We build handling axes for a large packaging-machine manufacturer, who reopens our price every year. For these axes we need a low-inertia brushless servo motor with an absolute encoder and two swivelling M23 connectors, run from the drives already in the cabinets.

1. Output: 6.55 Nm at stall, 19.8 Nm peak, and 2.2 kW at 5,000 rpm.
2. Drive: 400 V class, up to 460 V mains. It gives 10.5 A continuous and 36 A peak (amplitudes).
3. Rotor inertia at most 0.00045 kg m²; cogging at most 0.15 Nm peak to peak.
4. Mounting: IEC flange FF115 with a 95 mm j6 pilot and four 10 mm holes on a 115 mm circle. The M8 bolts go in from the motor's side.
5. Shaft end: plain, 19 mm k6, reaching 40 mm from the mounting face, with an M6 thread 16 mm deep.
6. Room: axes stand side by side at 110 mm pitch, connectors facing forward. Behind the mounting face there is 200 mm, and above the shaft axis 105 mm.
7. Mass at most 6.5 kg.
8. Belt pull of 600 N at the middle of the shaft end, at 5,000 rpm, for 20,000 hours of bearing life.
9. Surroundings: 40 °C air, bolted to an aluminium plate about 300 mm square; storage down to -25 °C; IP51 with the shaft level. Some lines will add a 20 x 52 x 7 shaft seal, fitted from the front.
10. Feedback: 1,024 sine and cosine cycles a turn, absolute within a turn, 9 V supply, plus a normally closed over-temperature contact. The encoder must be replaceable without disturbing the shaft bearings.
11. Cables: 9-position power and 17-position feedback. Each connector turns by hand to face forward, outward or rearward.
12. We need 6,000 a year at a unit cost of no more than EUR 300, tooling apart. Shaft bearings and screws must be ISO sizes, so that we can tender them again each year.

---

**What the numbers ask for**

At 5,000 rpm (523.6 rad/s), 2.2 kW is 4.2 Nm. Stall torque sizes the copper, peak torque the joints, and belt pull the front bearing. A round flange outside the 115 mm bolt circle and its 10 mm holes would exceed 125 mm, too wide for the 110 mm pitch. The flange is therefore a 98.3 mm square with its bolts in the corners.

**Rotor: between inertia and length**

Torque follows diameter² x length, and inertia follows diameter⁴ x length. I take 50 mm over the magnets and a 76.2 mm stack. The air-gap shear is then 6.55 / (π/2 x 0.05² x 0.0762) = 22 kPa.

| Choice | Taken | Alternative, and why it loses |
|---|---|---|
| Rotor diameter | 50 mm | 60 mm: core and magnets alone reach 0.32 x 1.2² = 0.46 x 10⁻³ kg m². 42 mm: the stack grows to 108 mm and the motor to 209 mm |
| Winding | Coils wound on bobbins, pushed on from outside | Needle winding: a 2.5 mm needle lane takes about 8.6 of each coil's 39 mm² |
| Housing | Aluminium extrusion | Steel adds 1.5 kg and brings the motor to 7.0 kg. A casting with 1.5° draft gains 3.4 mm of wall over its length |
| Connectors | On the rear bell | On the housing: its wall is 5.8 mm at the inner screws, and a blind M3 hole goes 7.3 mm deep |
| Front bearing | 6304 | 6204: about 16,000 h |

Inertia: core 0.18 + magnets 0.14 + shaft, rings and the rest 0.08 = 0.40 x 10⁻³ kg m².

Twelve teeth and eight poles cog every 15°. Three magnet rings, each turned 5° from the last, cancel most of it. At 5,000 rpm a magnet pulls outward with 0.011 x 0.0232 x 523.6² = 70 N, or 0.17 MPa over its area. The aramid band alone holds that at 0.17 x 25 / 0.3 = 14 MPa, far below its strength. The band leaves 0.5 mm to the stator.

**A stator that opens outward**

The iron is a star of teeth inside a separate yoke ring, so finished coils slide on radially. Bridges 0.5 mm thick join the tooth tips; they leak some flux, which I accept. The yoke is 3.6 mm wide between teeth, about half a 7 mm tooth, because each tooth's flux divides two ways.

Each coil has 40 turns of 0.9 mm wire, four coils in series per phase. I estimate 6.6 Nm at 9.2 A and 21 Nm at 32 A with warm magnets. With 34 turns, stall would need 10.7 A, beyond the drive. Stall loss is 1.5 x 9.2² x 1.26 Ω = 160 W, at 10 A/mm² rms. Heat-conducting resin therefore fills the winding.

The housing is shrunk on by 0.1 mm. With the housing at 125 °C and the iron at 135 °C, differential growth uses about 0.095 mm of that. A 4 mm pin in a yoke flute therefore secures the torque: 19.8 / 0.043 = 460 N, or 37 MPa of shear in the pin. The pin meets the flute's flat side along a line, so denting under reversing peaks must be tested.

**Belt pull and warm aluminium**

The load acts 37.9 mm ahead of the front bearing's centre, and the bearings are 117 mm apart. The front one carries 600 x 154.9 / 117 = 794 N. With C = 15.9 kN, life is (15,900 / 794)³ x 10⁶ / 300,000 = 26,800 h. The rear 6202 carries 194 N plus an 80 N spring preload, and lasts some 70,000 h.

The front bearing is located both ways. The rear outer ring slides, because aluminium outgrows the shaft by about 0.1 mm over that span at 100 °C. An O-ring in each seat resists creep.

The front bearing enters through the 52 mm seal seat, and a bevelled circlip wedges it against its shoulder. A later seal presses in flush, with 2.7 mm left between it and the clip.

Shaft bending is 600 N x 37.9 mm / 718 mm³ = 32 MPa, and peak torsion 15 MPa. With a notch factor of 4 on both, they combine to 165 MPa, against a fatigue limit of about 250 MPa for C45, so bearing life governs here, not shaft strength.

**Pieces and how they are made**

| Piece | Material | Process and what it asks |
|---|---|---|
| Housing | 6061-T6 | Extruded, bored; constant section |
| End bells, encoder cover | A380 | Die cast; draft, even walls; fits, faces and holes machined |
| Star and yoke sheets, 212 each | M270-35A | Stamped; 0.2 mm corner radii |
| Insulators | PPS-GF40 | Moulded; 0.5° draft |
| Connection board | FR4 | Etched, routed |
| Shaft | C45 | Turned; seats ground, seal track hardened |
| Rotor core | S355 | Turned tube, ground bore |
| Balance rings | Brass C360 | Turned |
| Encoder tether | Stainless 301 | Stamped, bent |
| Labels | PET | Die cut |

The cost aim favours castings over milled bells, and bobbins wound on an open spindle. Magnets, bearings, encoder, connectors, clips and seals are bought.

**Encoder, leads and connectors**

The encoder sits behind the rear bearing, screwed to the shaft's tail. A spring tether stops its body turning; slots allow ±5.1° for setting commutation.

The board links the coils. Three 1.5 mm² PTFE phase leads pass one window of the rear bell. The double-insulated thermal-switch leads use another. One switch per phase matters because current at standstill can heat one phase most. The earth lead has its own post, and the encoder's eight wires end in a plug.

Right-angle connectors keep the cables low: above the 51 mm pad only 54 mm remains, too little for a straight receptacle, plug and cable bend.

**Building and servicing it**

1. Push the wound bobbins on the star, slide on the yoke, then fit separators, switches and board.
2. Shrink on the housing, press in the pin, pot.
3. Press the front balance ring on the core and shrink the core on the shaft; fit magnets, rear ring and band; balance.
4. Join rotor, bearings and front bell, and guide them into the stator from the front.
5. Fit the rear bell, earth lead, connectors and encoder; set the angle; close the cover.

An encoder change needs four cover screws, the plug, two tether screws and the centre screw, then two more screws to move the tether to the new encoder. The angle must then be set again.

**Check against the brief**

| Need | Verdict |
|---|---|
| 1. Output | To be tested; estimates reach stall and peak; losses at 5,000 rpm still to be worked out |
| 2. Drive | To be tested; estimated 9.2 and 32 A, 340 V between lines at full speed |
| 3. Inertia; cogging | Met, 0.00040 kg m²; to be tested, estimated 0.08 Nm |
| 4. Mounting | Met; 3.2 mm round an M8 head, 2.2 mm between key and pad |
| 5. Shaft end | Met: 19 k6 x 40 mm, M6 x 16 mm deep |
| 6. Room | Met: 98.3 wide, 177.1 deep, 92.3 mm above axis |
| 7. Mass | Met, 5.5 kg |
| 8. Bearing life | Met by calculation for fatigue, 26,800 h; grease life to be tested |
| 9. Heat, cold, IP51 | To be tested; seal seat provided |
| 10. Feedback, service | Met: 1,024 cycles, single-turn absolute, 9 V, closed switches in series; encoder outside the rear bearing |
| 11. Cables | Met: 9 and 17 positions; each turns 180° by way of outward. A barrel then reaches 63 mm aside or 201.5 mm back, beyond the room in need 6, which is set for connectors facing forward |
| 12. Volume, cost, ISO sizes | Cost not costed; served by castings, extrusion and open winding, to be added up from quotes before release. ISO sizes met: 6304, 6202, ISO 4762 and 10642 |

Weak spots:
- On a bare metal plate I estimate 116 °C at the encoder, which is bought for 120 °C. This must be measured at stall; if it runs hotter, the encoder needs a higher rating.
- At -30 °C the shrink fit may stress the housing's grooves to 220 MPa, close to yield. The tightest fit must be worked out, and the grooves made shallower if it yields.
- Inward, a connector turns only 49°, and only with its neighbour turned aside.
- The potted winding cannot be repaired.
- The added seal has no ledge to stop against; it needs a flat driver that stops on the boss.

design.py (build123d, millimetres) builds the pieces and their assembly, and ends with product, the parts list, where each made piece names the folder of its shop programs. Its other words: bodies: what moves as one, the first standing still; joins: how the copies of a body hold; joints: a tree, each at 0 in the pose drawn; after: joints that move first; holds_by: the pair that keeps a setting, or hand, or load; stops: copies that meet at the end of a range; cables: drawn only; order: each copy with the way it comes from, and how far; show: about six seconds of the product at work; stands: false if it is held, hung or bolted down; mounted: what a wall, door or bench holds; in_place: wound, tied or threaded where it sits; carries: the load of its use; yearly: how many are made in a year; spec: the ratings, loads, sizes and flows of such a product; drives: what moves each axis; tools: tool points with their payload. Part 1 of 2:

FILE: design.py
"""Low-inertia brushless servo motor, frame 115: 6.55 Nm, 5000 rpm, 400 V class, absolute encoder, two swivelling M23 connectors."""
from functools import cache
from math import cos, hypot, lcm, radians, sin, tan

from build123d import *

# Pieces of the motor have its axis as z, the shaft end toward +z and the connectors toward +y. Stations along it count from the mounting face.

# ---- Flange FF115 (IEC 60072) and front end bell
FLANGE, FLANGE_T, FLANGE_R = 98.3, 10.2, 7.5
BOLT_CIRCLE, BOLT_HOLE = 115, 10
PILOT_D, PILOT_H, PILOT_BORE = 95, 2.7, 84
UNDERCUT, UNDERCUT_L = 0.25, 0.7  # at the pilot's root, so that a sharp-edged mate lies flat
BOSS_D, SEAL_D, SEAL_PLAY = 60, 52, 0.02  # H8 seat of the optional 20 x 52 x 7 shaft seal; the bearing goes in through it, so it runs down to the circlip without a ledge
RECESS_Z = -7
RIB_W, RIB_LOW, RIB_HIGH, RIB_ROUND = 17, -0.3, 1.7, 0.6
EJECTOR_D, EJECTOR_AT, EJECTOR_Z = 7, 36.5, 0.1  # a flat ejector pad on each rib
RIB_CORES = [(34.9, (7.2, 12), -3.3), (47.7, (5, 11), -3)]  # radius, size and floor of the hollows behind ribs and ears
POCKET_Z, POCKET_R, POCKET_MOUTH, POCKET_BLEND = -5.8, 3.8, 16.3, 1.5
NOTCH_R, NOTCH_W, NOTCH_ANGLE, NOTCH_Z = 45.1, 13.5, 30.5, 0.8
HUB_D, HUB_Z, HUB_BORE = 60, -27, 45
STOCK, DRAFT, CORE_DRAFT = 0.5, 1.5, 3  # machining stock, outer and inner draft of the die castings

# ---- Housing; its z counts from its rear face
HOUSING, HOUSING_END = 98, -140
HOUSING_L = -HOUSING_END - FLANGE_T
RIB_EDGE, RELIEF_R, TOP_EDGE_R, SIDE_EDGE_R = 31, 9, 2.5, 0.6
BAND, VEE, VEE_EDGE, VEE_R = 11, (43.4, 18.3), 22.5, 3  # flat side band between two V-grooves
PORT_FAR, PORT_NEAR = 44, 26  # screw places in the ribs
FRONT_SEAT, REAR_SEAT, SEAT_L, SPIGOT_L, SPIGOT_WALL = 87, 89, 8, 7, 3.5
SPIGOT_PLAY, LEAD_IN, CORNER_R = 0.06, 0.8, 0.5
SHRINK_FIT = 0.1  # still tight with the housing at 125 C and the iron at 135 C; 220 MPa in the V-grooves at -30 C
STATOR_PIN_D, STATOR_PIN_L, STATOR_PIN_SUNK = 4, 6, 0.5  # keys the yoke from the underside; 460 N at peak torque
M4_CLEAR, M3_CLEAR, M25_CLEAR, M4_DEPTH, M3_DEPTH, PAD_DEPTH, EARTH_DEPTH = 4.5, 3.4, 2.9, 11, 6.5, 5.3, 8
CORD, GROOVE_W, GROOVE_DEPTH, GROOVE_AT = 1.5, 2.1, 1.15, 2.2  # O-rings, squeezed 23%
FRONT_RING, REAR_RING, COVER_RING, FRONT_CREEP_RING, CREEP_RING = 84.5, 86.5, 83.5, 52, 35  # their bores
DOWEL_D, DOWEL_L, DOWEL_PLAY, DOWEL_AT = 3, 10, 0.1, (14.5, -45.5)  # clocks the rear bell
LABEL, LABEL_R, LABEL_T, LABEL_Z = (38, 20), 3, 0.1, -109
RATING_LABEL = (60, 36)

# ---- Rear end bell; its z counts from the joint with the housing
BELL_L, BELL_R, EAR_T = 34, 47.2, 3
PAD_W, PAD_H, PAD_STOCK, PAD_EDGE, PAD_EDGE_FROM = 70, 51, 0.3, 1.5, 36
ARM_EDGE, ARM_CREASE, ARM_LEAN = 21.3, 15, 1.2
CHAMBER_D, CHAMBER_SEAT_L, WEB_Z = 86, 6, -4
REAR_HUB_D, REAR_HUB_BORE = 43, 24
WINDOW_R, WINDOW_W, WINDOW_FROM, WINDOW_ARC, GROMMET_T = 32, 12, 24, 42, 1  # lead windows and their linings
POST_R, POST_D, POST_Z = 33.5, 8, -14  # posts for the tether and the earth lug
LEAD_HOLE, PILOT_PIN = 22, (2.2, 5)  # cored ways and pilot holes of the pad
ARM_CORE, ARM_CORE_AT, ARM_CORE_L = (5.5, 7), (41.6, -24.4), 17
ARM_FRONT_CORE, ARM_FRONT_CORE_AT, ARM_FRONT_CORE_L = (5.5, 7.5), (42.6, -24.5), 14
PAD_CORE_R, PAD_CORE_FROM, PAD_CORE_TO, PAD_CORE_TOP, PAD_CORE_L = 46.3, 7, 30, 48.5, 4
COVER, COVER_LOBE, COVER_D, COVER_T, COVER_SPIGOT_L, COVER_SCREW = 95.2, 40.6, 89.5, 3, 5.5, (43.2, 16)
COVER_SINK = 6.72  # for ISO 10642 M3
PRY_W, PRY_FROM, PRY_H = 9, 44.6, 1.4  # two notches take a blade that lifts the cover off its O-ring

# ---- Bearings (bore, outside, width, inner ring's shoulder) and what locates them
FRONT_BEARING, FRONT_BEARING_Z = (20, 52, 15, 30.4), -24  # 6304, locked both ways
REAR_BEARING, REAR_BEARING_Z = (15, 35, 11, 21.4), -139  # 6202, floating
FIXED_FIT, FLOATING_PLAY = 0.015, 0.03  # seats M6 and G7; the fits take 0.013 of the front bearing's C3 clearance
CREEP_DEPTH, FRONT_CREEP_AT = 1.3, 3  # an O-ring in each seat, squeezed 13%, keeps the outer ring from creeping in the warm aluminium
BORE_CLIP_T, BORE_CLIP_D, BORE_CLIP_GROOVE, BORE_CLIP_BEVEL, BORE_CLIP_FREE = 2, 55, 56, 15, 0.15  # bevelled ring JB 52: it wedges the outer ring against its shoulder and takes up 0.25
SHAFT_CLIP_T, SHAFT_CLIP_GROOVE, SHAFT_CLIP_W = 1.2, 19, 1.3  # DIN 471
SPRING_H, SPRING_T, SPRING_D, SPRING_BORE, SPRING_WAVES, SPRING_PRESS = 2.5, 0.4, 34.4, 27.6, 3, 0.1

# ---- Shaft and rotor
SHAFT_D, SHAFT_END, END_THREAD, END_THREAD_L, CENTRE_D = 19, 40, 6, 16, 9.6  # IEC 60072 shaft end 19 k6 x 40
K_FIT, CORE_FIT, BALANCE_FIT, SLIP_FIT = 0.012, 0.035, 0.05, 0.03
CORE_SEAT, COLLAR_D, COLLAR_L, FRONT_STEP_D, REAR_STEP_D = 26, 30, 4, 27, 20
TAIL_D, TAIL_FROM, TAIL_Z, TAIL_THREAD, TAIL_THREAD_L, TAIL_CENTRE_D = 10, -141, -153, 4, 11, 6
RELIEF_W, RELIEF_DEPTH, RELIEF_ROUND = 2, 0.3, 0.6  # run-out for the grinding wheel
DIMPLE_D, DIMPLE_Z = 2, 34  # marks electrical zero
STACK, STACK_Z = 76.2, -38
CORE_D, POLES, MAGNET_RINGS, MAGNET_T, MAGNET_W, GLUE, BAND_T = 43, 8, 3, 3.5, 16, 0.03, 0.3
MAGNET_GAP = 0.2  # at both ends of each magnet, for its tolerance and its glue
BALANCE_D, BALANCE_SEAT, BALANCE_T, BALANCE_EDGE, CORE_EDGE = 48, 34, 3, 0.3, 0.5
BALANCE_BORE = BALANCE_SEAT - BALANCE_FIT
MAGNET_L = STACK / MAGNET_RINGS
CORE_LAND = STACK + (MAGNET_RINGS + 1) * MAGNET_GAP
CORE_L, ROTOR_Z = CORE_LAND + 2 * (BALANCE_T + CORE_EDGE), STACK_Z - STACK / 2

# ---- Stator: a star of teeth, which takes ready-wound coils from outside, in a yoke ring. Sizes belong to the tooth along x, and heights count from the iron's ends.
STATOR_D, STATOR_BORE, TEETH, SHEET = 88, 51.6, 12, 0.35
SHEET_FILM = 0.01  # phosphate and bonding varnish between two sheets
TOOTH_W, SLOT_FROM, SLOT_TO, BRIDGE, BRIDGE_W, PUNCH_R = 7, 27, 39, 0.5, 3, 0.2  # thin bridges join the tooth tips and close the slots
TONGUE, TONGUE_FIT, TONGUE_PLAY = 1, 0.01, 0.04  # each tooth ends in a groove of the yoke
FLUTE_DEPTH, FLUTE_PLAY = 1.6, 0.05  # the resin runs along twelve flutes and bonds the yoke to the housing; one takes the pin
INSULATOR_WALL, BOBBIN_WALL, INSULATOR_PLAY, INSULATOR_DRAFT = 0.9, 0.95, 0.05, 0.5
CORE_PLAY = 0.2  # between an insulator and each end of its tooth, and under the yoke
FRONT_SADDLE, REAR_SADDLE, SADDLE_R, FRONT_CHEEK, REAR_CHEEK, CHEEK_R, TAB_W = 1.25, 5.1, 1.3, 6.5, 11, 2, 4
SWITCH, SWITCH_PLAY, SWITCH_TEETH, SWITCH_LEADS = (9, 6.2, 2.9), 0.2, (0, 1, 2), 2.8  # one switch in a coil of each phase
TURNS, WIRE_D, COIL_BUILD, TAIL_AT, TAIL_OUT = 40, 0.9, 4.4, (36.6, 4.5), 1.2  # five layers of 0.97 over the enamel have 40 places
SEPARATOR_T, SEPARATOR_W, SEPARATOR_FROM, SEPARATOR_L, COIL_GAP = 0.25, 13, 27.1, 94, 0.35
RING_D, RING_BORE, RING_T, RING_PLAY, TAIL_HOLE, LEAD_PAD_HOLE, LEAD_PAD_R = 81, 54.4, 1.6, 0.15, 1.1, 1.8, 35  # connection board
LINE_TEETH = (6, 5, 4)  # where U, V and W begin; each goes on to every third tooth
FRONT_RESIN, REAR_RESIN = 8.5, 16
SHEET_PITCH = SHEET + SHEET_FILM
SHEETS = round(STACK / SHEET_PITCH)
IRON = SHEETS * SHEET_PITCH - SHEET_FILM  # the stacks' greatest height; they may be one sheet lower
PITCH = 360 / TEETH
TOOTH_ANGLES = [PITCH * k for k in range(TEETH)]
SKEW = 360 / lcm(TEETH, POLES) / MAGNET_RINGS  # from ring to ring of magnets: the three cancel each other's cogging

# ---- Encoder; its z counts from its front face
ENCODER_Z, ENCODER_D, ENCODER_BODY, ENCODER_L, ENCODER_SCREW_R = -149, 50, 14, 23, 17.5
ENCODER_HUB_D, ENCODER_HUB_OUT, ENCODER_FLOOR, BOARD_T = 14, 4, 4, 1.2
HEADER, HEADER_AT, HEADER_ANGLE, HEADER_WAYS, HEADER_PITCH, PLUG_OUT, PLUG_GRIP = (4.6, 12.4, 4), 19.5, 60, 8, 1.25, 2.6, 0.06
TETHER_T, TETHER_PLATE, TETHER_BORE, TETHER_W, TETHER_BEND, TETHER_TIP, TETHER_SLOT = 0.3, 42, 28, 16, 1.2, 38.5, 6
SPACER_D, SPACER_T = 5, 1  # hold the tether clear of the encoder's face
TETHER_DROP = ENCODER_Z + SPACER_T - HOUSING_END - POST_Z
LUG_T, LUG_L, LUG_BARREL, WASHER_T = 0.8, 12.5, 3.6, 0.5

# ---- M23 connectors; a connector's z is its swivel axis, counted from the pad, and it faces +x
SWIVEL_Z, SWIVEL_APART, SWIVEL_OUT, SWIVEL_IN = -158, 39, 180, 49
BASE, BASE_H, BASE_EAR, BASE_HOLES, BASE_COLLAR, BASE_TOP = 28, 10.5, 3.5, 22.6, 25, 13.5
BASE_BORE, NECK_TUBE, FLARE_D, FLARE_H, SLEEVE_Z, SLEEVE_H, WAY_D = 22.5, 19.2, 20.6, 1.5, 3.5, 3.5, 17
SLEEVE_T, SLEEVE_WAVES, SLEEVE_PRESS = 1.4, 6, 0.15
BASE_RING, NECK_RING, NECK_RING_Z = 23, 20, 10
NECK_D, HOOD_D, BARREL_H, HOOD_FROM, HOOD_TO, CREST_W, CREST_H = 26, 26.6, 27, -9, 22, 9, 14.3
GRIP_RIBS, GRIP_RIB, GRIP_ARC = (7, 13), (1.6, 0.6), 54  # places, width and height, and sweep of the ribs round the hood's flanks
SEAM_EDGE = 0.4
HOOD_SCREW_H, HOOD_SCREW_X = 11.2, -10.8
BARREL_D, BARREL_END, BARREL_BORE, BARREL_COLLAR, BARREL_SPIGOT = 23, 43.5, 20.6, 4.5, 20  # M23 x 1
INSERT_FROM, INSERT_TO, PIN_TO = 13, 34, 41.5
POWER_PINS = [(5.6, a) for a in (175, 118, 62, 5)]  # U, V, W, earth
IDLE_PINS = [(6, a) for a in (215, 252, 288, 325)] + [(0, 0)]  # brake and reserve, left empty
SIGNAL_PINS = [(6.6, 90 + 360 / 11 * k) for k in range(11)] + [(3.4, 90 + 72 * k) for k in range(5)] + [(0, 0)]
POWER_PIN_D, SIGNAL_PIN_D = 2, 1

AXIS_H = FLANGE / 2
UP = (Align.CENTER, Align.CENTER, Align.MIN)
DOWN = (Align.CENTER, Align.CENTER, Align.MAX)


def polar(r, angle):
    return r * cos(radians(angle)), r * sin(radians(angle))


def corners(x, y):
    return [(x, y), (-x, y), (-x, -y), (x, -y)]


def mirrored(half):
    """A right half, with its mirror image across the y axis."""
    return half + [(-p[0], *p[1:]) for p in half[::-1]]


def outline(points, plane=Plane.XY):
    """A sketch through corners (x, y) or (x, y, radius)."""
    with BuildSketch(plane) as sketch:
        Polygon(*[p[:2] for p in points], align=None)
        for p in points:
            if len(p) > 2:
                fillet(sketch.vertices().sort_by_distance((p[0], p[1], 0))[0], p[2])
    return sketch.sketch


def half_section(points):
    """A sketch of corners (r, z) to revolve about z."""
    return outline(points, Plane.XZ)


def drafted(depth, angle=CORE_DRAFT):
    return abs(depth) * tan(radians(angle))


PORTS = corners(PORT_FAR, PORT_NEAR) + corners(PORT_NEAR, PORT_FAR)
REAR_PORTS = corners(PORT_FAR, PORT_NEAR)[:2] + corners(PORT_NEAR, PORT_FAR)[2:]
BOLTS = [polar(BOLT_CIRCLE / 2, 45 + 90 * k) for k in range(4)]
STATOR_PIN_AT = (0, -HOUSING / 2, STACK_Z - IRON / 2 - HOUSING_END)
WINDOWS = [Rot(Z=a) for a in (WINDOW_FROM, 180 - WINDOW_FROM - WINDOW_ARC)]
TETHER_POSTS, EARTH_POST = [(POST_R, 0), (-POST_R, 0)], (0, POST_R)
PAD_Z = SWIVEL_Z - HOUSING_END
SWIVELS = [(-SWIVEL_APART / 2, PAD_Z), (SWIVEL_APART / 2, PAD_Z)]  # power, feedback: x and z on the pad
BASE_SCREWS = corners(BASE_HOLES / 2, BASE_HOLES / 2)
PAD_SCREWS = [(x + u, z + v) for x, z in SWIVELS for u, v in BASE_SCREWS]
ENCODER_SCREWS = [(0, ENCODER_SCREW_R), (0, -ENCODER_SCREW_R)]


# ---- Turned contours: corners (r, z) or (r, z, radius), in the direction of the cut
def spigot_contour(seat, face, way, length, rim):
    """A centring spigot that stands on the joint face, from its bore over its lead-in to the rim of that face."""
    r, end = (seat - SPIGOT_PLAY) / 2, face + way * length
    return [(r - SPIGOT_WALL - 1, end), (r - 0.5, end), (r, end - way * 1), (r, face, CORNER_R), (rim, face)]


def ring_groove(seat, face, way):
    """Root radius and the two flanks of a spigot's O-ring groove."""
    return seat / 2 - GROOVE_DEPTH, *sorted((face + way * GROOVE_AT, face + way * (GROOVE_AT + GROOVE_W)))


def groove_section(root, z0, z1, out):
    return half_section([(root, z0), (root + out, z0), (root + out, z1), (root, z1)])


RIM = 68  # past the corners of flange and housing
BEARING_FACE, FIXED_SEAT, SEAL_SEAT = FRONT_BEARING_Z + FRONT_BEARING[2], (FRONT_BEARING[1] - FIXED_FIT) / 2, (SEAL_D + SEAL_PLAY) / 2
FRONT_FACE = [(SEAL_D / 2 - 2, PILOT_H), (PILOT_D / 2 - 0.4, PILOT_H), (PILOT_D / 2, PILOT_H - 0.4), (PILOT_D / 2, UNDERCUT_L + UNDERCUT), (PILOT_D / 2 - UNDERCUT, 1.5 * UNDERCUT), (PILOT_D / 2 - UNDERCUT, 0, UNDERCUT), (RIM, 0)]
FRONT_BORE = [(SEAL_SEAT + 0.5, PILOT_H), (SEAL_SEAT, PILOT_H - 0.8), (SEAL_SEAT, BEARING_FACE + BORE_CLIP_T / 2), (FIXED_SEAT, BEARING_FACE),
              (FIXED_SEAT, FRONT_BEARING_Z, CORNER_R), (HUB_BORE / 2, FRONT_BEARING_Z), (HUB_BORE / 2, HUB_Z - 1)]
FRONT_SPIGOT, FRONT_GROOVE = spigot_contour(FRONT_SEAT, -FLANGE_T, -1, SPIGOT_L, RIM), ring_groove(FRONT_SEAT, -FLANGE_T, -1)
CLIP_FLANK = [(r, BEARING_FACE + BORE_CLIP_T - (r - FIXED_SEAT) * tan(radians(BORE_CLIP_BEVEL))) for r in (FIXED_SEAT - 1, BORE_CLIP_GROOVE / 2)]
CLIP_GROOVE = CLIP_FLANK + [(r, BEARING_FACE - BORE_CLIP_FREE) for r, _ in CLIP_FLANK[::-1]]
FRONT_CREEP_GROOVE = (FRONT_BEARING[1] / 2 + CREEP_DEPTH, FRONT_BEARING_Z + FRONT_CREEP_AT, FRONT_BEARING_Z + FRONT_CREEP_AT + GROOVE_W)

STATOR_SEAT, STATOR_STOP = (STATOR_D - SHRINK_FIT) / 2, STACK_Z - HOUSING_END
HOUSING_BORE = [(REAR_SEAT / 2 + 0.5, 0), (REAR_SEAT / 2, LEAD_IN), (REAR_SEAT / 2, SEAT_L), (STATOR_SEAT, SEAT_L + 1.5), (STATOR_SEAT, STATOR_STOP),
                (FRONT_SEAT / 2, STATOR_STOP), (FRONT_SEAT / 2, HOUSING_L - LEAD_IN), (FRONT_SEAT / 2 + 0.5, HOUSING_L)]

REAR_HUB_H, SPRING_Z = REAR_BEARING_Z + REAR_BEARING[2] - HOUSING_END, REAR_BEARING_Z - SPRING_H - HOUSING_END
REAR_SPIGOT, REAR_GROOVE = spigot_contour(REAR_SEAT, 0, 1, SPIGOT_L, RIM), ring_groove(REAR_SEAT, 0, 1)
SLIDING_SEAT = (REAR_BEARING[1] + FLOATING_PLAY) / 2
CREEP_GROOVE = (REAR_BEARING[1] / 2 + CREEP_DEPTH, (REAR_HUB_H - GROOVE_W) / 2, (REAR_HUB_H + GROOVE_W) / 2)
REAR_BORE = [(SLIDING_SEAT + 0.5, REAR_HUB_H), (SLIDING_SEAT, REAR_HUB_H - LEAD_IN), (SLIDING_SEAT, SPRING_Z, CORNER_R), (REAR_HUB_BORE / 2, SPRING_Z), (REAR_HUB_BORE / 2, WEB_Z - 1)]
CHAMBER_SEAT = [(CHAMBER_D / 2 + 0.5, -BELL_L), (CHAMBER_D / 2, LEAD_IN - BELL_L), (CHAMBER_D / 2, CHAMBER_SEAT_L - BELL_L), (CHAMBER_D / 2 - 1, CHAMBER_SEAT_L + 1 - BELL_L)]
POST_TOPS = [(TETHER_TIP + 1, POST_Z - 2), (TETHER_TIP + 1, POST_Z, 0.4), (POST_R - POST_D, POST_Z)]
COVER_SPIGOT, COVER_GROOVE = spigot_contour(CHAMBER_D, 0, 1, COVER_SPIGOT_L, COVER / 2 + 5), ring_groove(CHAMBER_D, -0.7, 1)

END_R, FRONT_R, CORE_R, REAR_R, TAIL_R = (SHAFT_D + K_FIT) / 2, (FRONT_BEARING[0] + K_FIT) / 2, (CORE_SEAT + CORE_FIT) / 2, (REAR_BEARING[0] + K_FIT) / 2, (TAIL_D - SLIP_FIT) / 2
COLLAR_Z, CORE_END, REAR_SHOULDER = ROTOR_Z + CORE_L / 2, ROTOR_Z - CORE_L / 2 - 2, REAR_BEARING_Z + REAR_BEARING[2]
SHAFT_FRONT = [(END_R - 1, SHAFT_END), (END_R, SHAFT_END - 1), (END_R, PILOT_H + 0.5), (FRONT_R, PILOT_H), (FRONT_R, FRONT_BEARING_Z), (FRONT_STEP_D / 2 - 0.3, FRONT_BEARING_Z), (FRONT_STEP_D / 2, FRONT_BEARING_Z - 0.3),
               (FRONT_STEP_D / 2, COLLAR_Z + COLLAR_L + 2), (COLLAR_D / 2, COLLAR_Z + COLLAR_L), (COLLAR_D / 2, COLLAR_Z)]
SHAFT_REAR = [(TAIL_R - 0.5, TAIL_Z), (TAIL_R, TAIL_Z + 0.5), (TAIL_R, TAIL_FROM), (REAR_R - 0.5, TAIL_FROM), (REAR_R, TAIL_FROM + 1), (REAR_R, REAR_SHOULDER), (REAR_STEP_D / 2 - 0.3, REAR_SHOULDER),
              (REAR_STEP_D / 2, REAR_SHOULDER + 0.3), (REAR_STEP_D / 2, CORE_END, 1), (CORE_R - 0.5, CORE_END), (CORE_R, CORE_END + 1.5), (CORE_R, COLLAR_Z)]
SHAFT_GROOVE = (SHAFT_CLIP_GROOVE / 2, BEARING_FACE, BEARING_FACE + SHAFT_CLIP_W)
CORE_CONTOUR = [(BALANCE_SEAT / 2 - CORE_EDGE, CORE_L / 2), (BALANCE_SEAT / 2, CORE_L / 2 - CORE_EDGE), (BALANCE_SEAT / 2, CORE_LAND / 2, 0.2), (CORE_D / 2 - 0.2, CORE_LAND / 2), (CORE_D / 2, CORE_LAND / 2 - 0.2)]
FRONT_RELIEF = (FRONT_R - RELIEF_DEPTH, FRONT_BEARING_Z, FRONT_BEARING_Z + RELIEF_W)
REAR_RELIEFS = [(TAIL_R - RELIEF_DEPTH, TAIL_FROM - RELIEF_W, TAIL_FROM), (REAR_R - RELIEF_DEPTH, REAR_SHOULDER - RELIEF_W, REAR_SHOULDER), (CORE_R - RELIEF_DEPTH, COLLAR_Z - RELIEF_W, COLLAR_Z)]


def tap_drill(thread):
    """Core drill, and how much deeper than the thread it goes at full diameter."""
    pitch = {3: 0.5, 4: 0.7, 6: 1}[thread]
    return thread - pitch, 3 * pitch


@cache
def tapped_hole(thread, depth):
    """A blind tapped hole from z = 0 downward, with the drill's point and a countersunk mouth."""
    core, more = tap_drill(thread)
    with BuildPart() as hole:
        revolve(half_section([(0, 0), (thread / 2 + 0.2, 0), (thread / 2, -0.2), (thread / 2, -depth), (core / 2, -depth), (core / 2, -depth - more), (0, -depth - more - core / 2 * tan(radians(20)))]), Axis.Z)
    return hole.part


@cache
def dowel_hole(d):
    depth = DOWEL_L / 2 + 0.5
    with BuildPart() as hole:
        revolve(half_section([(0, 0), (d / 2 + 0.3, 0), (d / 2, -0.3), (d / 2, -depth), (d / 2 - 0.1, -depth), (d / 2 - 0.1, -depth - 1), (0, -depth - 1.5)]), Axis.Z)
    return hole.part


@cache
def cored_pocket(size, depth, draft):
    """The steel that forms a hollow, standing on z = 0."""
    with BuildPart() as core:
        for z in (0, depth):
            with BuildSketch(Plane.XY.offset(z)):
                RectangleRounded(*(v - 2 * drafted(z, draft) for v in size), 2 - drafted(z, draft))
        loft(ruled=True)
        fillet(core.faces().sort_by(Axis.Z)[-1].edges(), 0.8)
    return core.part


def roots(part, z, r_from, r_to):
    """The circular edges at height z between two radii."""
    return part.edges().filter_by(GeomType.CIRCLE).filter_by(lambda e: e.is_closed and abs(e.arc_center.Z - z) < 0.01 and r_from < e.radius < r_to)


def from_below(places, z):
    return [Location((x, y, z), (180, 0, 0)) for x, y in places]


# ---- Front end bell
def facing_back(z):
    return Plane((0, 0, z), x_dir=(1, 0, 0), z_dir=(0, 0, -1))


def screw_pockets(z):
    """Mouths of the eight edge pockets, which open along the pilot ring."""
    r = POCKET_R + drafted(z - POCKET_Z)
    out, top = FLANGE / 2 + 2, PORT_NEAR + r + 0.5
    pocket = [(out, top), (PORT_FAR - r, top, POCKET_R), (PORT_FAR - r, PORT_NEAR - 1.7, POCKET_R), (out, POCKET_MOUTH - 3)]
    with BuildSketch(facing_back(z)) as pockets:
        with PolarLocations(0, 4):
            add(outline(pocket))
        mirror(about=Plane.XZ)
    return pockets.sketch


def rib_cores():
    """The hollows behind the four ribs and the roots of the ears."""
    back = -FLANGE_T - STOCK
    return [Rot(Z=45 + 90 * k) * Pos(r, 0, back) * cored_pocket(size, floor - back, CORE_DRAFT) for r, size, floor in RIB_CORES for k in range(4)]


@cache
def front_bell_casting():
    back, top, depth = -FLANGE_T - STOCK, PILOT_H + STOCK, PILOT_H - RECESS_Z
    spigot, spigot_end = FRONT_SEAT / 2, back - SPIGOT_L
    with BuildPart() as ribs:
        with BuildSketch(Plane.XY.offset(RECESS_Z - 1)):
            with PolarLocations((BOSS_D + PILOT_BORE) / 4, 4, 45):
                Rectangle(24, RIB_W + 2 * drafted(depth))
        extrude(amount=depth + 1, taper=CORE_DRAFT)
        revolve(half_section([(BOSS_D / 2 - 1, RECESS_Z - 1), (PILOT_BORE / 2 + 1, RECESS_Z - 1), (PILOT_BORE / 2 + 1, RIB_HIGH), (BOSS_D / 2 - 1, RIB_LOW)]), Axis.Z, mode=Mode.INTERSECT)
    with BuildPart() as bell:
        with BuildSketch(Plane.XY.offset(back)):
            RectangleRounded(FLANGE, FLANGE, FLANGE_R)
        extrude(amount=STOCK - back, taper=1)
        # pilot ring in front, spigot and bearing hub behind
        revolve(half_section([(0, 0), (PILOT_D / 2 + STOCK + drafted(top), 0), (PILOT_D / 2 + STOCK, top), (0, top)]), Axis.Z)
        revolve(half_section([(spigot - SPIGOT_WALL - drafted(SPIGOT_L), back), (spigot + STOCK + drafted(SPIGOT_L, DRAFT), back), (spigot + STOCK, spigot_end), (spigot - SPIGOT_WALL, spigot_end)]), Axis.Z)
        revolve(half_section([(0, back), (HUB_D / 2 + drafted(back - HUB_Z, DRAFT), back), (HUB_D / 2, HUB_Z, 1), (0, HUB_Z)]), Axis.Z)
        fillet(roots(bell, back, HUB_D / 2, RIM), 0.8)
        fillet(roots(bell, STOCK, PILOT_D / 2, RIM), 0.6)
        # recess with four broad ribs
        revolve(half_section([(BOSS_D / 2, top), (BOSS_D / 2 + drafted(depth), RECESS_Z, 1), (PILOT_BORE / 2 - drafted(depth), RECESS_Z, 1), (PILOT_BORE / 2, top)]), Axis.Z, mode=Mode.SUBTRACT)
        add(ribs.part)
        fillet(bell.edges(Select.NEW), RIB_ROUND)
        with Locations((0, 0, EJECTOR_Z)), PolarLocations(EJECTOR_AT, 4, 45):
            Cone(EJECTOR_D / 2, EJECTOR_D / 2 + drafted(RIB_HIGH, 2 * CORE_DRAFT), RIB_HIGH, align=UP, mode=Mode.SUBTRACT)
        add(rib_cores(), mode=Mode.SUBTRACT)
        # cored bore and bolt holes
        seat, lip = FRONT_BEARING[1] / 2 - 0.3, HUB_BORE / 2 - 0.4
        revolve(half_section([(0, top), (seat, top), (seat - 0.5, FRONT_BEARING_Z + STOCK, 0.8), (lip, FRONT_BEARING_Z + STOCK), (lip - 0.2, HUB_Z), (0, HUB_Z)]), Axis.Z, mode=Mode.SUBTRACT)
        with Locations(*[(x, y, back) for x, y in BOLTS]):
            Cone(BOLT_HOLE / 2 - 0.8, BOLT_HOLE / 2 - 0.3, STOCK - back, align=UP, mode=Mode.SUBTRACT)
        # screw pockets, and their notches in the pilot ring
        extrude(screw_pockets(top), top - POCKET_Z, taper=CORE_DRAFT, mode=Mode.SUBTRACT)
        fillet(bell.edges(Select.NEW).filter_by(lambda e: e.bounding_box().size.Z > -POCKET_Z and max(abs(e.center().X), abs(e.center().Y)) > FLANGE / 2 - 1), POCKET_BLEND)
        with BuildSketch(facing_back(top)):
            for angle in (NOTCH_ANGLE, -NOTCH_ANGLE):
                with PolarLocations(NOTCH_R + 3, 4, angle):
                    RectangleRounded(6, NOTCH_W, 1)
        extrude(amount=top - NOTCH_Z, taper=2 * CORE_DRAFT, mode=Mode.SUBTRACT)
    return bell.part


def make_front_bell():
    with BuildPart() as bell:
        add(front_bell_casting())
        revolve(half_section(FRONT_FACE + [(RIM, PILOT_H + 2), (FRONT_FACE[0][0], PILOT_H + 2)]), Axis.Z, mode=Mode.SUBTRACT)
        revolve(half_section(FRONT_BORE + [(0, HUB_Z - 1), (0, PILOT_H)]), Axis.Z, mode=Mode.SUBTRACT)
        revolve(half_section(CLIP_GROOVE), Axis.Z, mode=Mode.SUBTRACT)
        revolve(groove_section(*FRONT_CREEP_GROOVE, -2), Axis.Z, mode=Mode.SUBTRACT)
        revolve(half_section(FRONT_SPIGOT + [(RIM, HUB_Z), (FRONT_SPIGOT[0][0], HUB_Z)]), Axis.Z, mode=Mode.SUBTRACT)
        revolve(groove_section(*FRONT_GROOVE, 2), Axis.Z, mode=Mode.SUBTRACT)
        with Locations(*BOLTS):
            Hole(BOLT_HOLE / 2)
        with Locations(*[(x, y, POCKET_Z) for x, y in PORTS]):
            Cylinder(M4_CLEAR / 2, FLANGE_T, align=DOWN, mode=Mode.SUBTRACT)
    return bell.part


# ---- Housing
def housing_outline():
    h = HOUSING / 2
    quarter = [(h, BAND, 1), (*VEE, VEE_R), (h, VEE_EDGE, SIDE_EDGE_R), (h, RIB_EDGE, SIDE_EDGE_R), (RIB_EDGE, RIB_EDGE, RELIEF_R), (RIB_EDGE, h, TOP_EDGE_R)]
    return mirrored([(x, -y, r) for x, y, r in quarter[::-1]] + quarter)


def make_housing():
    with BuildPart() as housing:
        extrude(outline(housing_outline()), HOUSING_L)
        revolve(half_section(HOUSING_BORE + [(0, HOUSING_L), (0, 0)]), Axis.Z, mode=Mode.SUBTRACT)
        with Locations(*[(x, y, HOUSING_L) for x, y in PORTS], *from_below(REAR_PORTS, 0)):
            add(tapped_hole(4, M4_DEPTH), mode=Mode.SUBTRACT)
        with Locations(*from_below([DOWEL_AT], 0)):
            add(dowel_hole(DOWEL_D), mode=Mode.SUBTRACT)
        with Locations(Location(STATOR_PIN_AT, (90, 0, 0))):
            CounterSinkHole(STATOR_PIN_D / 2, STATOR_PIN_D / 2 + 0.3, STATOR_PIN_L, 90)
    return housing.part


# ---- Rear end bell and encoder cover
WINDOW_LINE = Edge.make_circle(WINDOW_R, start_angle=0, end_angle=WINDOW_ARC)


def chamber_section():
    r, back = CHAMBER_D / 2 - 0.3, -BELL_L - STOCK
    return half_section([(0, back), (r, back), (r - drafted(back - WEB_Z, 1), WEB_Z, 1), (0, WEB_Z)])


def lead_core():
    """The cored way from the pad down into the chamber; its z points out of the pad."""
    depth = PAD_H - WINDOW_R + 6
    with BuildPart() as core:
        Cone(LEAD_HOLE / 2 - drafted(depth, DRAFT), LEAD_HOLE / 2, depth, align=DOWN)
    return core.part


def pilot_pin():
    d, depth = PILOT_PIN
    with BuildPart() as pin:
        Cone(d / 2 - drafted(depth), d / 2, depth, align=DOWN)
    return pin.part


def on_pad(places, height=PAD_H):
    return [Location((x, height, z), (-90, 0, 0)) for x, z in places]


def joint_face_cores():
    """Hollows behind the pad and the side arms, which the housing covers."""
    with BuildPart() as core:
        for depth in (0, PAD_CORE_L):
            inset = drafted(depth)
            with BuildSketch(Plane.XY.offset(STOCK - depth)) as section:
                with Locations((PAD_CORE_FROM + inset, 0)):
                    Rectangle(PAD_CORE_TO - PAD_CORE_FROM - 2 * inset, PAD_CORE_TOP - inset, align=Align.MIN)
                Circle(PAD_CORE_R + inset, mode=Mode.SUBTRACT)
                fillet(section.vertices(), 1.1 - inset)
        loft(ruled=True)
        fillet(core.faces().sort_by(Axis.Z)[0].edges(), 0.6)
        mirror(about=Plane.YZ)
    arms = [place * cored_pocket(ARM_FRONT_CORE, ARM_FRONT_CORE_L, DRAFT) for place in from_below(corners(*ARM_FRONT_CORE_AT)[:2], STOCK)]
    return [*core.solids(), *arms]


@cache
def rear_bell_casting():
    h, back = HOUSING / 2, -BELL_L - STOCK
    spigot, hub_top, spigot_top = REAR_SEAT / 2, REAR_HUB_H + STOCK, SPIGOT_L + STOCK
    side = [(h - ARM_LEAN, -RIB_EDGE, 6), (h, -ARM_CREASE), (h, ARM_CREASE), (h - ARM_LEAN, ARM_EDGE, 3)]
    with BuildPart() as bell:
        # drum with two side arms, a foot and the connector pad
        with BuildSketch(Plane.XY.offset(STOCK)) as block:
            Circle(BELL_R)
            add(outline(mirrored(side)))
            add(outline([(-y, -x, *r) for x, y, *r in [(h - ARM_LEAN, -ARM_EDGE, 3)] + side[1:]] + [(-ARM_EDGE, 0), (ARM_EDGE, 0)]))
            Rectangle(PAD_W, PAD_H + 3, align=(Align.CENTER, Align.MIN))
            fillet(block.vertices().filter_by(lambda v: abs(hypot(v.X, v.Y) - BELL_R) < 0.01 and abs(v.Y) > 1), 1)
        extrude(amount=back - STOCK, taper=DRAFT)
        # thin ears that lie on the housing's ribs
        with BuildSketch(Plane.XY.offset(STOCK)):
            for y in (1, -1):
                with Locations((0, y * (RIB_EDGE + ARM_CREASE + 3) / 2)):
                    RectangleRounded(HOUSING, RIB_EDGE - ARM_CREASE - 3 + 0.4, 1)
            with Locations((0, -h / 2)):
                RectangleRounded(2 * RIB_EDGE, h + 0.4, TOP_EDGE_R)
        extrude(amount=-EAR_T - STOCK, taper=CORE_DRAFT)
        split(bisect_by=Plane.XZ.offset(-PAD_H - PAD_STOCK), keep=Keep.TOP)
        # spigot and bearing hub
        revolve(half_section([(spigot - SPIGOT_WALL - drafted(SPIGOT_L), STOCK), (spigot + STOCK + drafted(SPIGOT_L, DRAFT), STOCK), (spigot + STOCK, spigot_top), (spigot - SPIGOT_WALL, spigot_top)]), Axis.Z)
        revolve(half_section([(0, STOCK), (REAR_HUB_D / 2 + drafted(REAR_HUB_H, DRAFT), STOCK), (REAR_HUB_D / 2, hub_top), (0, hub_top)]), Axis.Z)
        fillet(roots(bell, STOCK, REAR_HUB_D / 2, RIM), 0.8)
        # encoder chamber with its three posts
        revolve(chamber_section(), Axis.Z, mode=Mode.SUBTRACT)
        tall = WEB_Z - POST_Z + STOCK
        with BuildPart(mode=Mode.PRIVATE) as post:
            revolve(half_section([(0, -tall), (POST_D / 2, -tall), (POST_D / 2 + drafted(tall), 0, 0.8), (POST_D / 2 + 1.6, 0), (POST_D / 2 + 1.6, 1), (0, 1)]), Axis.Z)
        with Locations(*[(x, y, WEB_Z) for x, y in TETHER_POSTS + [EARTH_POST]]):
            add(post.part)
        # hollows in the thick corners
        add(joint_face_cores(), mode=Mode.SUBTRACT)
        with Locations(*[(side * ARM_CORE_AT[0], ARM_CORE_AT[1], back) for side in (1, -1)]):
            add(cored_pocket(ARM_CORE, ARM_CORE_L, DRAFT), mode=Mode.SUBTRACT)
        # cored bore, lead windows and ways to the connectors
        seat, lip = SLIDING_SEAT - 0.3, REAR_HUB_BORE / 2 - 0.4
        revolve(half_section([(0, hub_top), (seat, hub_top), (seat - 0.5, SPRING_Z + STOCK, 0.8), (lip, SPRING_Z + STOCK), (lip - 0.2, WEB_Z), (0, WEB_Z)]), Axis.Z, mode=Mode.SUBTRACT)
        with BuildSketch(Plane.XY.offset(WEB_Z)):
            with Locations(*WINDOWS):
                SlotArc(WINDOW_LINE, WINDOW_W)
        extrude(amount=STOCK - WEB_Z, taper=CORE_DRAFT, mode=Mode.SUBTRACT)
        with Locations(*on_pad(SWIVELS, PAD_H + PAD_STOCK)):
            add(lead_core(), mode=Mode.SUBTRACT)
        with Locations(*on_pad(PAD_SCREWS, PAD_H + PAD_STOCK)):
            add(pilot_pin(), mode=Mode.SUBTRACT)
    return bell.part


def make_rear_bell():
    with BuildPart() as bell:
        add(rear_bell_casting())
        revolve(half_section(REAR_SPIGOT + [(RIM, REAR_HUB_H), (REAR_SPIGOT[0][0], REAR_HUB_H)]), Axis.Z, mode=Mode.SUBTRACT)
        revolve(groove_section(*REAR_GROOVE, 2), Axis.Z, mode=Mode.SUBTRACT)
        revolve(half_section(REAR_BORE + [(0, WEB_Z - 1), (0, REAR_HUB_H)]), Axis.Z, mode=Mode.SUBTRACT)
        revolve(groove_section(*CREEP_GROOVE, -2), Axis.Z, mode=Mode.SUBTRACT)
        revolve(half_section(CHAMBER_SEAT + [(0, CHAMBER_SEAT[-1][1]), (0, -BELL_L)]), Axis.Z, mode=Mode.SUBTRACT)
        split(bisect_by=Plane.XY.offset(REAR_HUB_H), keep=Keep.BOTTOM)
        split(bisect_by=Plane.XY.offset(-BELL_L), keep=Keep.TOP)
        split(bisect_by=Plane.XZ.offset(-PAD_H), keep=Keep.TOP)
        revolve(half_section(POST_TOPS + [(POST_TOPS[-1][0], POST_TOPS[0][1])]), Axis.Z, mode=Mode.SUBTRACT)
        with Locations(*[(x, y, -EAR_T) for x, y in REAR_PORTS]):
            Cylinder(M4_CLEAR / 2, EAR_T, align=UP, mode=Mode.SUBTRACT)
        with Locations(*on_pad(PAD_SCREWS)):
            add(tapped_hole(3, PAD_DEPTH), mode=Mode.SUBTRACT)
        with Locations(*from_below(TETHER_POSTS, POST_Z), *from_below(corners(*COVER_SCREW), -BELL_L)):
            add(tapped_hole(3, M3_DEPTH), mode=Mode.SUBTRACT)
        with Locations(*from_below([EARTH_POST], POST_Z)):
            add(tapped_hole(4, EARTH_DEPTH), mode=Mode.SUBTRACT)
        # chamfers on the pad's front corners, which run out above the housing
        for x in (PAD_W / 2, -PAD_W / 2):
            extrude(outline([(x - PAD_EDGE, 0), (x, -PAD_EDGE), (x + PAD_EDGE, 0)], Plane.XZ.offset(-PAD_EDGE_FROM)), PAD_H, dir=(0, 1, 0), mode=Mode.SUBTRACT)
            with Locations((x, PAD_EDGE_FROM)):
                Cone(0, PAD_EDGE, PAD_EDGE, align=DOWN, mode=Mode.SUBTRACT)
        with Locations(DOWEL_AT):
            add(dowel_hole(DOWEL_D + DOWEL_PLAY), mode=Mode.SUBTRACT)
    return bell.part


def pry_notches():
    """The steel that forms them, hanging from the joint face."""
    length = 2 * (COVER / 2 - PRY_FROM)
    return [place * cored_pocket((length, PRY_W), PRY_H + STOCK, CORE_DRAFT) for place in from_below([(COVER / 2, 0), (-COVER / 2, 0)], STOCK)]


@cache
def cover_casting():
    r, top = CHAMBER_D / 2, COVER_SPIGOT_L + STOCK
    with BuildPart() as cover:
        with BuildSketch(facing_back(STOCK)) as plate:
            Circle(COVER_D / 2)
            RectangleRounded(COVER, COVER_LOBE, 4.5)
            fillet(plate.vertices().filter_by(lambda v: abs(hypot(v.X, v.Y) - COVER_D / 2) < 0.01), 3)
        extrude(amount=COVER_T + STOCK, taper=CORE_DRAFT)
        fillet(cover.faces().sort_by(Axis.Z)[0].edges(), 0.8)
        revolve(half_section([(0, STOCK), (r + STOCK + drafted(top, DRAFT), STOCK), (r + STOCK, top), (0, top)]), Axis.Z)
        fillet(roots(cover, STOCK, r, COVER_D / 2 - 1), 0.8)
        revolve(half_section([(0, top), (r - SPIGOT_WALL, top), (r - SPIGOT_WALL - drafted(top), -0.5, 1), (0, -0.5)]), Axis.Z, mode=Mode.SUBTRACT)
        add(pry_notches(), mode=Mode.SUBTRACT)
    return cover.part


def make_encoder_cover():
    with BuildPart() as cover:
        add(cover_casting())
        revolve(half_section(COVER_SPIGOT + [(COVER_SPIGOT[-1][0], COVER_SPIGOT_L + 2), (COVER_SPIGOT[0][0], COVER_SPIGOT_L + 2)]), Axis.Z, mode=Mode.SUBTRACT)
        revolve(groove_section(*COVER_GROOVE, 2), Axis.Z, mode=Mode.SUBTRACT)
        with Locations(*from_below(corners(*COVER_SCREW), -COVER_T)):
            CounterSinkHole(M3_CLEAR / 2, COVER_SINK / 2, COVER_T, 90)
    return cover.part


# ---- Rotor
def make_shaft():
    with BuildPart() as shaft:
        revolve(half_section([(0, SHAFT_END)] + SHAFT_FRONT + SHAFT_REAR[::-1] + [(0, TAIL_Z)]), Axis.Z)
        revolve(groove_section(*SHAFT_GROOVE, 1), Axis.Z, mode=Mode.SUBTRACT)
        for root, z0, z1 in [FRONT_RELIEF, *REAR_RELIEFS]:
            revolve(half_section([(root, z0, RELIEF_ROUND), (root + 1, z0), (root + 1, z1), (root, z1, RELIEF_ROUND)]), Axis.Z, mode=Mode.SUBTRACT)
        # tapped centre holes after DIN 332-D, without its clearance step
        for place, thread, depth, centre in ((Pos(Z=SHAFT_END), END_THREAD, END_THREAD_L, CENTRE_D), (from_below([(0, 0)], TAIL_Z)[0], TAIL_THREAD, TAIL_THREAD_L, TAIL_CENTRE_D)):
            with Locations(place):
                add(tapped_hole(thread, depth), mode=Mode.SUBTRACT)
                Cone(0, centre / 2, centre / 2 / tan(radians(30)), align=DOWN, mode=Mode.SUBTRACT)
        with Locations(Location((0, -END_R, DIMPLE_Z), (90, 0, 0))):
            Cone(0, DIMPLE_D / 2, DIMPLE_D / 2, align=DOWN, mode=Mode.SUBTRACT)
    return shaft.part


def sleeve(bore, outside, length, edge=0):
    """A plain ring from z = 0, its edges broken."""
    with BuildPart() as ring:
        with BuildSketch():
            Circle(outside / 2)
            Circle(bore / 2, mode=Mode.SUBTRACT)
        extrude(amount=length)
        if edge:
            chamfer(ring.edges().filter_by(GeomType.CIRCLE), edge)
    return ring.part


def make_rotor_core():
    """A land for the magnets between two seats for the balance rings."""
    with BuildPart() as core:
        revolve(half_section([(CORE_SEAT / 2, 0), (CORE_SEAT / 2, CORE_L / 2 - CORE_EDGE), (CORE_SEAT / 2 + CORE_EDGE, CORE_L / 2), *CORE_CONTOUR, (CORE_D / 2, 0)]), Axis.Z)
        mirror(about=Plane.XY)
    return core.part


def make_balance_ring():
    return sleeve(BALANCE_BORE, BALANCE_D, BALANCE_T, BALANCE_EDGE)


def make_magnet():
    with BuildPart() as magnet:
        with BuildSketch():
            Circle(CORE_D / 2 + MAGNET_T)
            Circle(CORE_D / 2 + GLUE, mode=Mode.SUBTRACT)
            Rectangle(CORE_D, MAGNET_W, align=(Align.MIN, Align.CENTER), mode=Mode.INTERSECT)
        extrude(amount=MAGNET_L / 2, both=True)
    return magnet.part


def make_rotor_band():
    return sleeve(CORE_D + 2 * (MAGNET_T + GLUE), CORE_D + 2 * (MAGNET_T + BAND_T), CORE_LAND)


# ---- Stator
def turned(points, angle):
    c, s = polar(1, angle)
    return [(x * c - y * s, x * s + y * c, *radius) for x, y, *radius in points]


def round_the_stator(half, *in_the_slot):
    """The corners of all teeth, from those on one side of a tooth and on the middle of the next slot."""
    tooth = [(x, -y, *radius) for x, y, *radius in half[::-1]] + half + turned(in_the_slot, PITCH / 2)
    return [corner for angle in TOOTH_ANGLES for corner in turned(tooth, angle)]


def slot_side(u):
    """How far from a tooth's middle its coil and cheeks may reach."""
    return u * tan(radians(PITCH / 2)) - COIL_GAP / 2


def star_outline():
    c, s = polar(1, PITCH / 2)
    bridge = turned([((SLOT_FROM - BRIDGE_W / 2 * s) / c, -BRIDGE_W / 2, PUNCH_R), (STATOR_BORE / 2 + BRIDGE, -BRIDGE_W / 2, PUNCH_R)], PITCH / 2)
    return round_the_stator([(SLOT_TO + TONGUE + TONGUE_FIT, TOOTH_W / 2, PUNCH_R), (SLOT_FROM, TOOTH_W / 2, PUNCH_R), *bridge])


def yoke_opening():
    v = (TOOTH_W + TONGUE_PLAY) / 2
    return round_the_stator([(SLOT_TO + TONGUE, v, PUNCH_R), (SLOT_TO, v, PUNCH_R)], (SLOT_TO / cos(radians(PITCH / 2)), 0, PUNCH_R))


def flute_outline():
    v, floor, out = (STATOR_PIN_D + FLUTE_PLAY) / 2, STATOR_D / 2 - FLUTE_DEPTH, STATOR_D / 2 + 0.5
    return [(floor, -v, PUNCH_R), (out, -v, PUNCH_R), (out, v, PUNCH_R), (floor, v, PUNCH_R)]


@cache
def star_sketch():
    with BuildSketch() as sheet:
        Polygon(*[p[:2] for p in star_outline()], align=None)
        fillet(sheet.vertices(), PUNCH_R)
        Circle(STATOR_BORE / 2, mode=Mode.SUBTRACT)
    return sheet.sketch


@cache
def yoke_sketch():
    with BuildSketch() as sheet:
        Circle(STATOR_D / 2)
        Polygon(*[p[:2] for p in yoke_opening()], align=None, mode=Mode.SUBTRACT)
        fillet(sheet.face().inner_wires()[0].vertices(), PUNCH_R)
        with PolarLocations(0, TEETH):
            add(outline(flute_outline()), mode=Mode.SUBTRACT)
    return sheet.sketch


def make_lamination():
    with BuildPart() as lamination:
        extrude(star_sketch(), SHEET)
    return lamination.part


def make_yoke_lamination():
    with BuildPart() as lamination:
        extrude(yoke_sketch(), SHEET)
    return lamination.part


BOBBIN_V, BOBBIN_TO = TOOTH_W / 2 + INSULATOR_PLAY + BOBBIN_WALL, SLOT_TO - CORE_PLAY
COIL_FROM, COIL_TO = SLOT_FROM + INSULATOR_WALL, BOBBIN_TO - INSULATOR_WALL
SWITCH_Z = -IRON / 2 - CORE_PLAY - INSULATOR_WALL - (SWITCH[2] + SWITCH_PLAY) / 2
RING_Z = -IRON / 2 - REAR_CHEEK


def round_the_tooth(u, v, front, rear, radius):
    """A rounded outline across the tooth at u, standing so far beyond the iron's ends."""
    with BuildSketch(Plane.YZ.offset(u)) as section:
        with Locations((0, (front - rear) / 2)):
            RectangleRounded(2 * v, IRON + front + rear, radius)
    return section.sketch

@cache
def tooth_way():
    """The insulator's hole, which widens to a lead-in at its inner end."""
    with BuildPart() as way:
        for u, lead_in in ((SLOT_FROM, 0.3), (SLOT_FROM + 0.3, 0), (BOBBIN_TO, 0)):
            more = drafted(BOBBIN_TO - u, INSULATOR_DRAFT) + lead_in
            add(round_the_tooth(u, TOOTH_W / 2 + INSULATOR_PLAY + more, CORE_PLAY + more, CORE_PLAY + more, 0.15 + more))
        loft(ruled=True)
    return way.part


@cache
def switch_pocket():
    with BuildPart() as pocket:
        for u in (COIL_FROM, BOBBIN_TO):
            with BuildSketch(Plane.YZ.offset(u)):
                with Locations((0, SWITCH_Z)):
                    RectangleRounded(*(v + SWITCH_PLAY - 2 * drafted(BOBBIN_TO - u, INSULATOR_DRAFT) for v in SWITCH[1:]), 0.6)
        loft(ruled=True)
    return pocket.part


def winding_room(reach):
    """What lies between the cheeks, which thin toward their edges."""
    lean = drafted(reach, INSULATOR_DRAFT)
    with BuildPart() as room:
        extrude(outline([(COIL_FROM, 0), (COIL_FROM - lean, -reach), (COIL_TO + lean, -reach), (COIL_TO, 0), (COIL_TO + lean, reach), (COIL_FROM - lean, reach)]), reach, both=True)
    return room.part


@cache
def make_insulator():
    """A bobbin that covers the tooth, its tips and the yoke. Its rear saddle has a pocket for a thermal switch, and its cheeks carry the connection board."""
    with BuildPart() as bobbin:
        extrude(round_the_tooth(SLOT_FROM, slot_side(SLOT_FROM), FRONT_CHEEK, REAR_CHEEK, CHEEK_R), INSULATOR_WALL + 1)
        extrude(round_the_tooth(BOBBIN_TO, slot_side(COIL_TO), FRONT_CHEEK, REAR_CHEEK, CHEEK_R), -INSULATOR_WALL - 1)
        extrude(round_the_tooth(BOBBIN_TO, TAB_W / 2, 0, REAR_CHEEK + RING_T, 0.8), -INSULATOR_WALL - 1)
        add(winding_room(IRON), mode=Mode.SUBTRACT)
        extrude(round_the_tooth(SLOT_FROM, BOBBIN_V, FRONT_SADDLE, REAR_SADDLE, SADDLE_R), BOBBIN_TO - SLOT_FROM)
        add([tooth_way(), switch_pocket()], mode=Mode.SUBTRACT)
    return bobbin.part


TAILS = [(TAIL_AT[0], -TAIL_AT[1]), TAIL_AT]  # start and finish


@cache
def make_coil():
    # wound in layers on its insulator, off the stator, with both ends standing out at the rear; drawn as the turns' envelope
    full = (BOBBIN_V + COIL_BUILD + COIL_GAP / 2) / tan(radians(PITCH / 2))
    with BuildPart() as coil:
        for u in (COIL_FROM, full, COIL_TO):
            build = min(slot_side(u) - BOBBIN_V, COIL_BUILD)
            add(round_the_tooth(u, BOBBIN_V + build, FRONT_SADDLE + build, REAR_SADDLE + build, SADDLE_R + build))
        loft(ruled=True)
        with Locations(*[(x, y, RING_Z - RING_T - TAIL_OUT) for x, y in TAILS]):
            Cylinder(WIRE_D / 2, REAR_CHEEK + RING_T + TAIL_OUT - REAR_SADDLE, align=UP)
        extrude(round_the_tooth(0, BOBBIN_V, FRONT_SADDLE, REAR_SADDLE, SADDLE_R), STATOR_D, mode=Mode.SUBTRACT)
    return coil.part


@cache
def make_phase_separator():
    """Parts two coils from the bridge to the yoke, and past both end turns."""
    with BuildPart() as separator:
        with Locations((SEPARATOR_FROM, 0, RING_Z)):
            Box(SEPARATOR_W, SEPARATOR_T, SEPARATOR_L, align=(Align.MIN, Align.CENTER, Align.MIN))
    return separator.part


@cache
def make_thermal_switch():
    with BuildPart() as switch:
        Box(*SWITCH, align=(Align.MIN, Align.CENTER, Align.CENTER))
        fillet(switch.edges().filter_by(Axis.X), 1)
    return switch.part


TAIL_PADS = [turned(TAILS, angle) for angle in TOOTH_ANGLES]
LEAD_ANGLES = [TOOTH_ANGLES[tooth] - PITCH / 2 for tooth in LINE_TEETH]
LEAD_PADS = [polar(LEAD_PAD_R, angle) for angle in LEAD_ANGLES]


def ring_notch():
    u, v = COIL_TO - RING_PLAY, TAB_W / 2 + RING_PLAY
    return [(u, -v, 0.5), (RING_D, -v), (RING_D, v), (u, v, 0.5)]


@cache
def make_connection_board():
    """Links the coils and makes the star point. It lies face to the rear, clocked by the insulators' tabs."""
    with BuildPart() as board:
        with BuildSketch():
            Circle(RING_D / 2)
            Circle(RING_BORE / 2, mode=Mode.SUBTRACT)
            with PolarLocations(0, TEETH):
                add(outline(ring_notch()), mode=Mode.SUBTRACT)
            for pads, hole in (([pad for pair in TAIL_PADS for pad in pair], TAIL_HOLE), (LEAD_PADS, LEAD_PAD_HOLE)):
                with Locations(*[(x, -y) for x, y in pads]):
                    Circle(hole / 2, mode=Mode.SUBTRACT)
        extrude(amount=RING_T)
    return board.part


TEETH_PLACES = [Rot(Z=a) for a in TOOTH_ANGLES]
SLOT_PLACES = [Rot(Z=a + PITCH / 2) for a in TOOTH_ANGLES]
SWITCH_PLACES = [TEETH_PLACES[tooth] * Pos(COIL_FROM, 0, SWITCH_Z) for tooth in SWITCH_TEETH]
RING_PLACE = Pos(Z=RING_Z) * Rot(X=180)
STATOR_PIN_PLACE = Location((0, STATOR_PIN_SUNK - HOUSING / 2, 0), (-90, 0, 0))


def make_winding_resin():
    """Fills what the winding leaves free between the housing and a mandrel in the bore, and buries the board with all its joints."""
    bore, rear_rim, front_rim = STATOR_BORE / 2 + 0.2, STATOR_SEAT - GLUE, FRONT_SEAT / 2 - GLUE
    rear, front = -IRON / 2 - REAR_RESIN, IRON / 2 + FRONT_RESIN
    with BuildPart() as resin:
        revolve(half_section([(bore, rear), (rear_rim, rear), (rear_rim, IRON / 2), (front_rim, IRON / 2), (front_rim, front), (bore, front)]), Axis.Z)
        for sheet in (star_sketch(), yoke_sketch()):
            extrude(sheet, IRON / 2, both=True, mode=Mode.SUBTRACT)
    winding = ((TEETH_PLACES, make_insulator()), (TEETH_PLACES, tooth_way()), (TEETH_PLACES, make_coil()), (SLOT_PLACES, make_phase_separator()), (SWITCH_PLACES, make_thermal_switch()),
               ([RING_PLACE], make_connection_board()), ([STATOR_PIN_PLACE], make_dowel(STATOR_PIN_D, STATOR_PIN_L)))
    return resin.part.cut(*[place * piece for places, piece in winding for place in places]).solids().sort_by(SortBy.VOLUME)[-1]


# ---- Bearings, clips, spring, seals and screws
def ball_track(size):
    """Pitch radius and ball radius."""
    bore, outside = size[:2]
    return (bore + outside) / 4, 0.147 * (outside - bore)


def bearing_ring(size, points):
    pitch, ball = ball_track(size)
    with BuildPart() as ring:
        revolve(half_section(points), Axis.Z)
        with Locations((0, 0, size[2] / 2)):
            Torus(pitch, ball + 0.02, mode=Mode.SUBTRACT)
    return ring.part


def make_inner_ring(size):
    bore, _, width, shoulder = size
    return bearing_ring(size, [(bore / 2 + 0.6, 0), (shoulder / 2, 0), (shoulder / 2, width), (bore / 2 + 0.6, width), (bore / 2, width - 0.6), (bore / 2, 0.6)])


def make_outer_ring(size):
    bore, outside, width, shoulder = size
    r, lip, inner = outside / 2, outside / 2 - bore / 7, (bore + outside - shoulder) / 2
    return bearing_ring(size, [(inner, 1.2), (lip, 1.2), (lip, 0), (r - 0.6, 0), (r, 0.6), (r, width - 0.6), (r - 0.6, width), (lip, width), (lip, width - 1.2), (inner, width - 1.2)])


def make_balls(size):
    """Eight balls in their cage."""
    pitch, ball = ball_track(size)
    with BuildPart() as balls:
        with Locations((0, 0, size[2] / 2 - 0.6)):
            add(sleeve(2 * pitch - 2.4, 2 * pitch + 2.4, 1.2))
        with Locations((0, 0, size[2] / 2)), PolarLocations(pitch, 8, 22.5):
            Sphere(ball)
    return balls.part


def make_bearing_seal(size):
    bore, outside, _, shoulder = size
    return sleeve(shoulder + 0.2, outside - 2 * bore / 7, 0.8)


def circlip(groove, section, offset, lug_at, lug_d, gap, thickness):
    """A tapered ring with two eyes. section is negative for a bore."""
    with BuildPart() as clip:
        with BuildSketch():
            Circle(groove / 2 if section < 0 else groove / 2 + section)
            with Locations((0, offset)):
                Circle(groove / 2 + section if section < 0 else groove / 2, mode=Mode.SUBTRACT)
            with GridLocations(gap + lug_d, 0, 2, 1):
                with Locations((0, -lug_at)):
                    Circle(lug_d / 2)
                    Circle(lug_d / 5, mode=Mode.SUBTRACT)
            Rectangle(gap + 1, groove, align=(Align.CENTER, Align.MAX), mode=Mode.SUBTRACT)
        extrude(amount=thickness)
    return clip.part


def make_bore_circlip():
    with BuildPart() as clip:
        add(circlip(BORE_CLIP_D, -3.6, -1.1, 22.7, 6, 9, BORE_CLIP_T))
        bevel = [(r, z - BEARING_FACE) for r, z in CLIP_FLANK]
        revolve(half_section(bevel + [(bevel[1][0], bevel[0][1])]), Axis.Z, mode=Mode.SUBTRACT)
    return clip.part


def make_shaft_circlip():
    return circlip(SHAFT_CLIP_GROOVE, 2.5, 0, 11.3, 3.9, 1.5, SHAFT_CLIP_T)


def make_wave_spring():
    """At its working height; free it stands 4.5 high."""
    rise, steps = (SPRING_H + 2 * SPRING_PRESS - SPRING_T) / 2, 12 * SPRING_WAVES
    with BuildLine() as rims:
        for d in (SPRING_BORE, SPRING_D):
            Spline(*[(*polar(d / 2, 360 * k / steps), rise * (1 + cos(radians(360 * SPRING_WAVES * k / steps)))) for k in range(steps)], periodic=True)
    with BuildPart() as spring:
        add(Solid.extrude(Face.make_surface_from_curves(*rims.edges()), (0, 0, SPRING_T)))
    return spring.part


def make_o_ring(bore):
    with BuildPart() as ring:
        Torus((bore + CORD) / 2, CORD / 2)
    return ring.part


def screw(d, length, head, key):
    """head: corners (r, z) from the shank outward and up to the top face."""
    with BuildPart() as body:
        revolve(half_section([(0, -length), (0.38 * d, -length), (d / 2, 0.12 * d - length), *head, (0, head[-1][1])]), Axis.Z)
        with BuildSketch(Plane.XY.offset(head[-1][1])):
            RegularPolygon(key / 2, 6, major_radius=False)
        extrude(amount=-0.55 * (head[-1][1] - head[0][1]), mode=Mode.SUBTRACT)
    return body.part


def make_cap_screw(d, length):
    """ISO 4762."""
    head, key = {2: (3.8, 1.5), 2.5: (4.5, 2), 3: (5.5, 2.5), 4: (7, 3)}[d]
    return screw(d, length, [(d / 2, 0), (head / 2, 0), (head / 2, 0.9 * d), (head / 2 - 0.09 * d, d)], key)
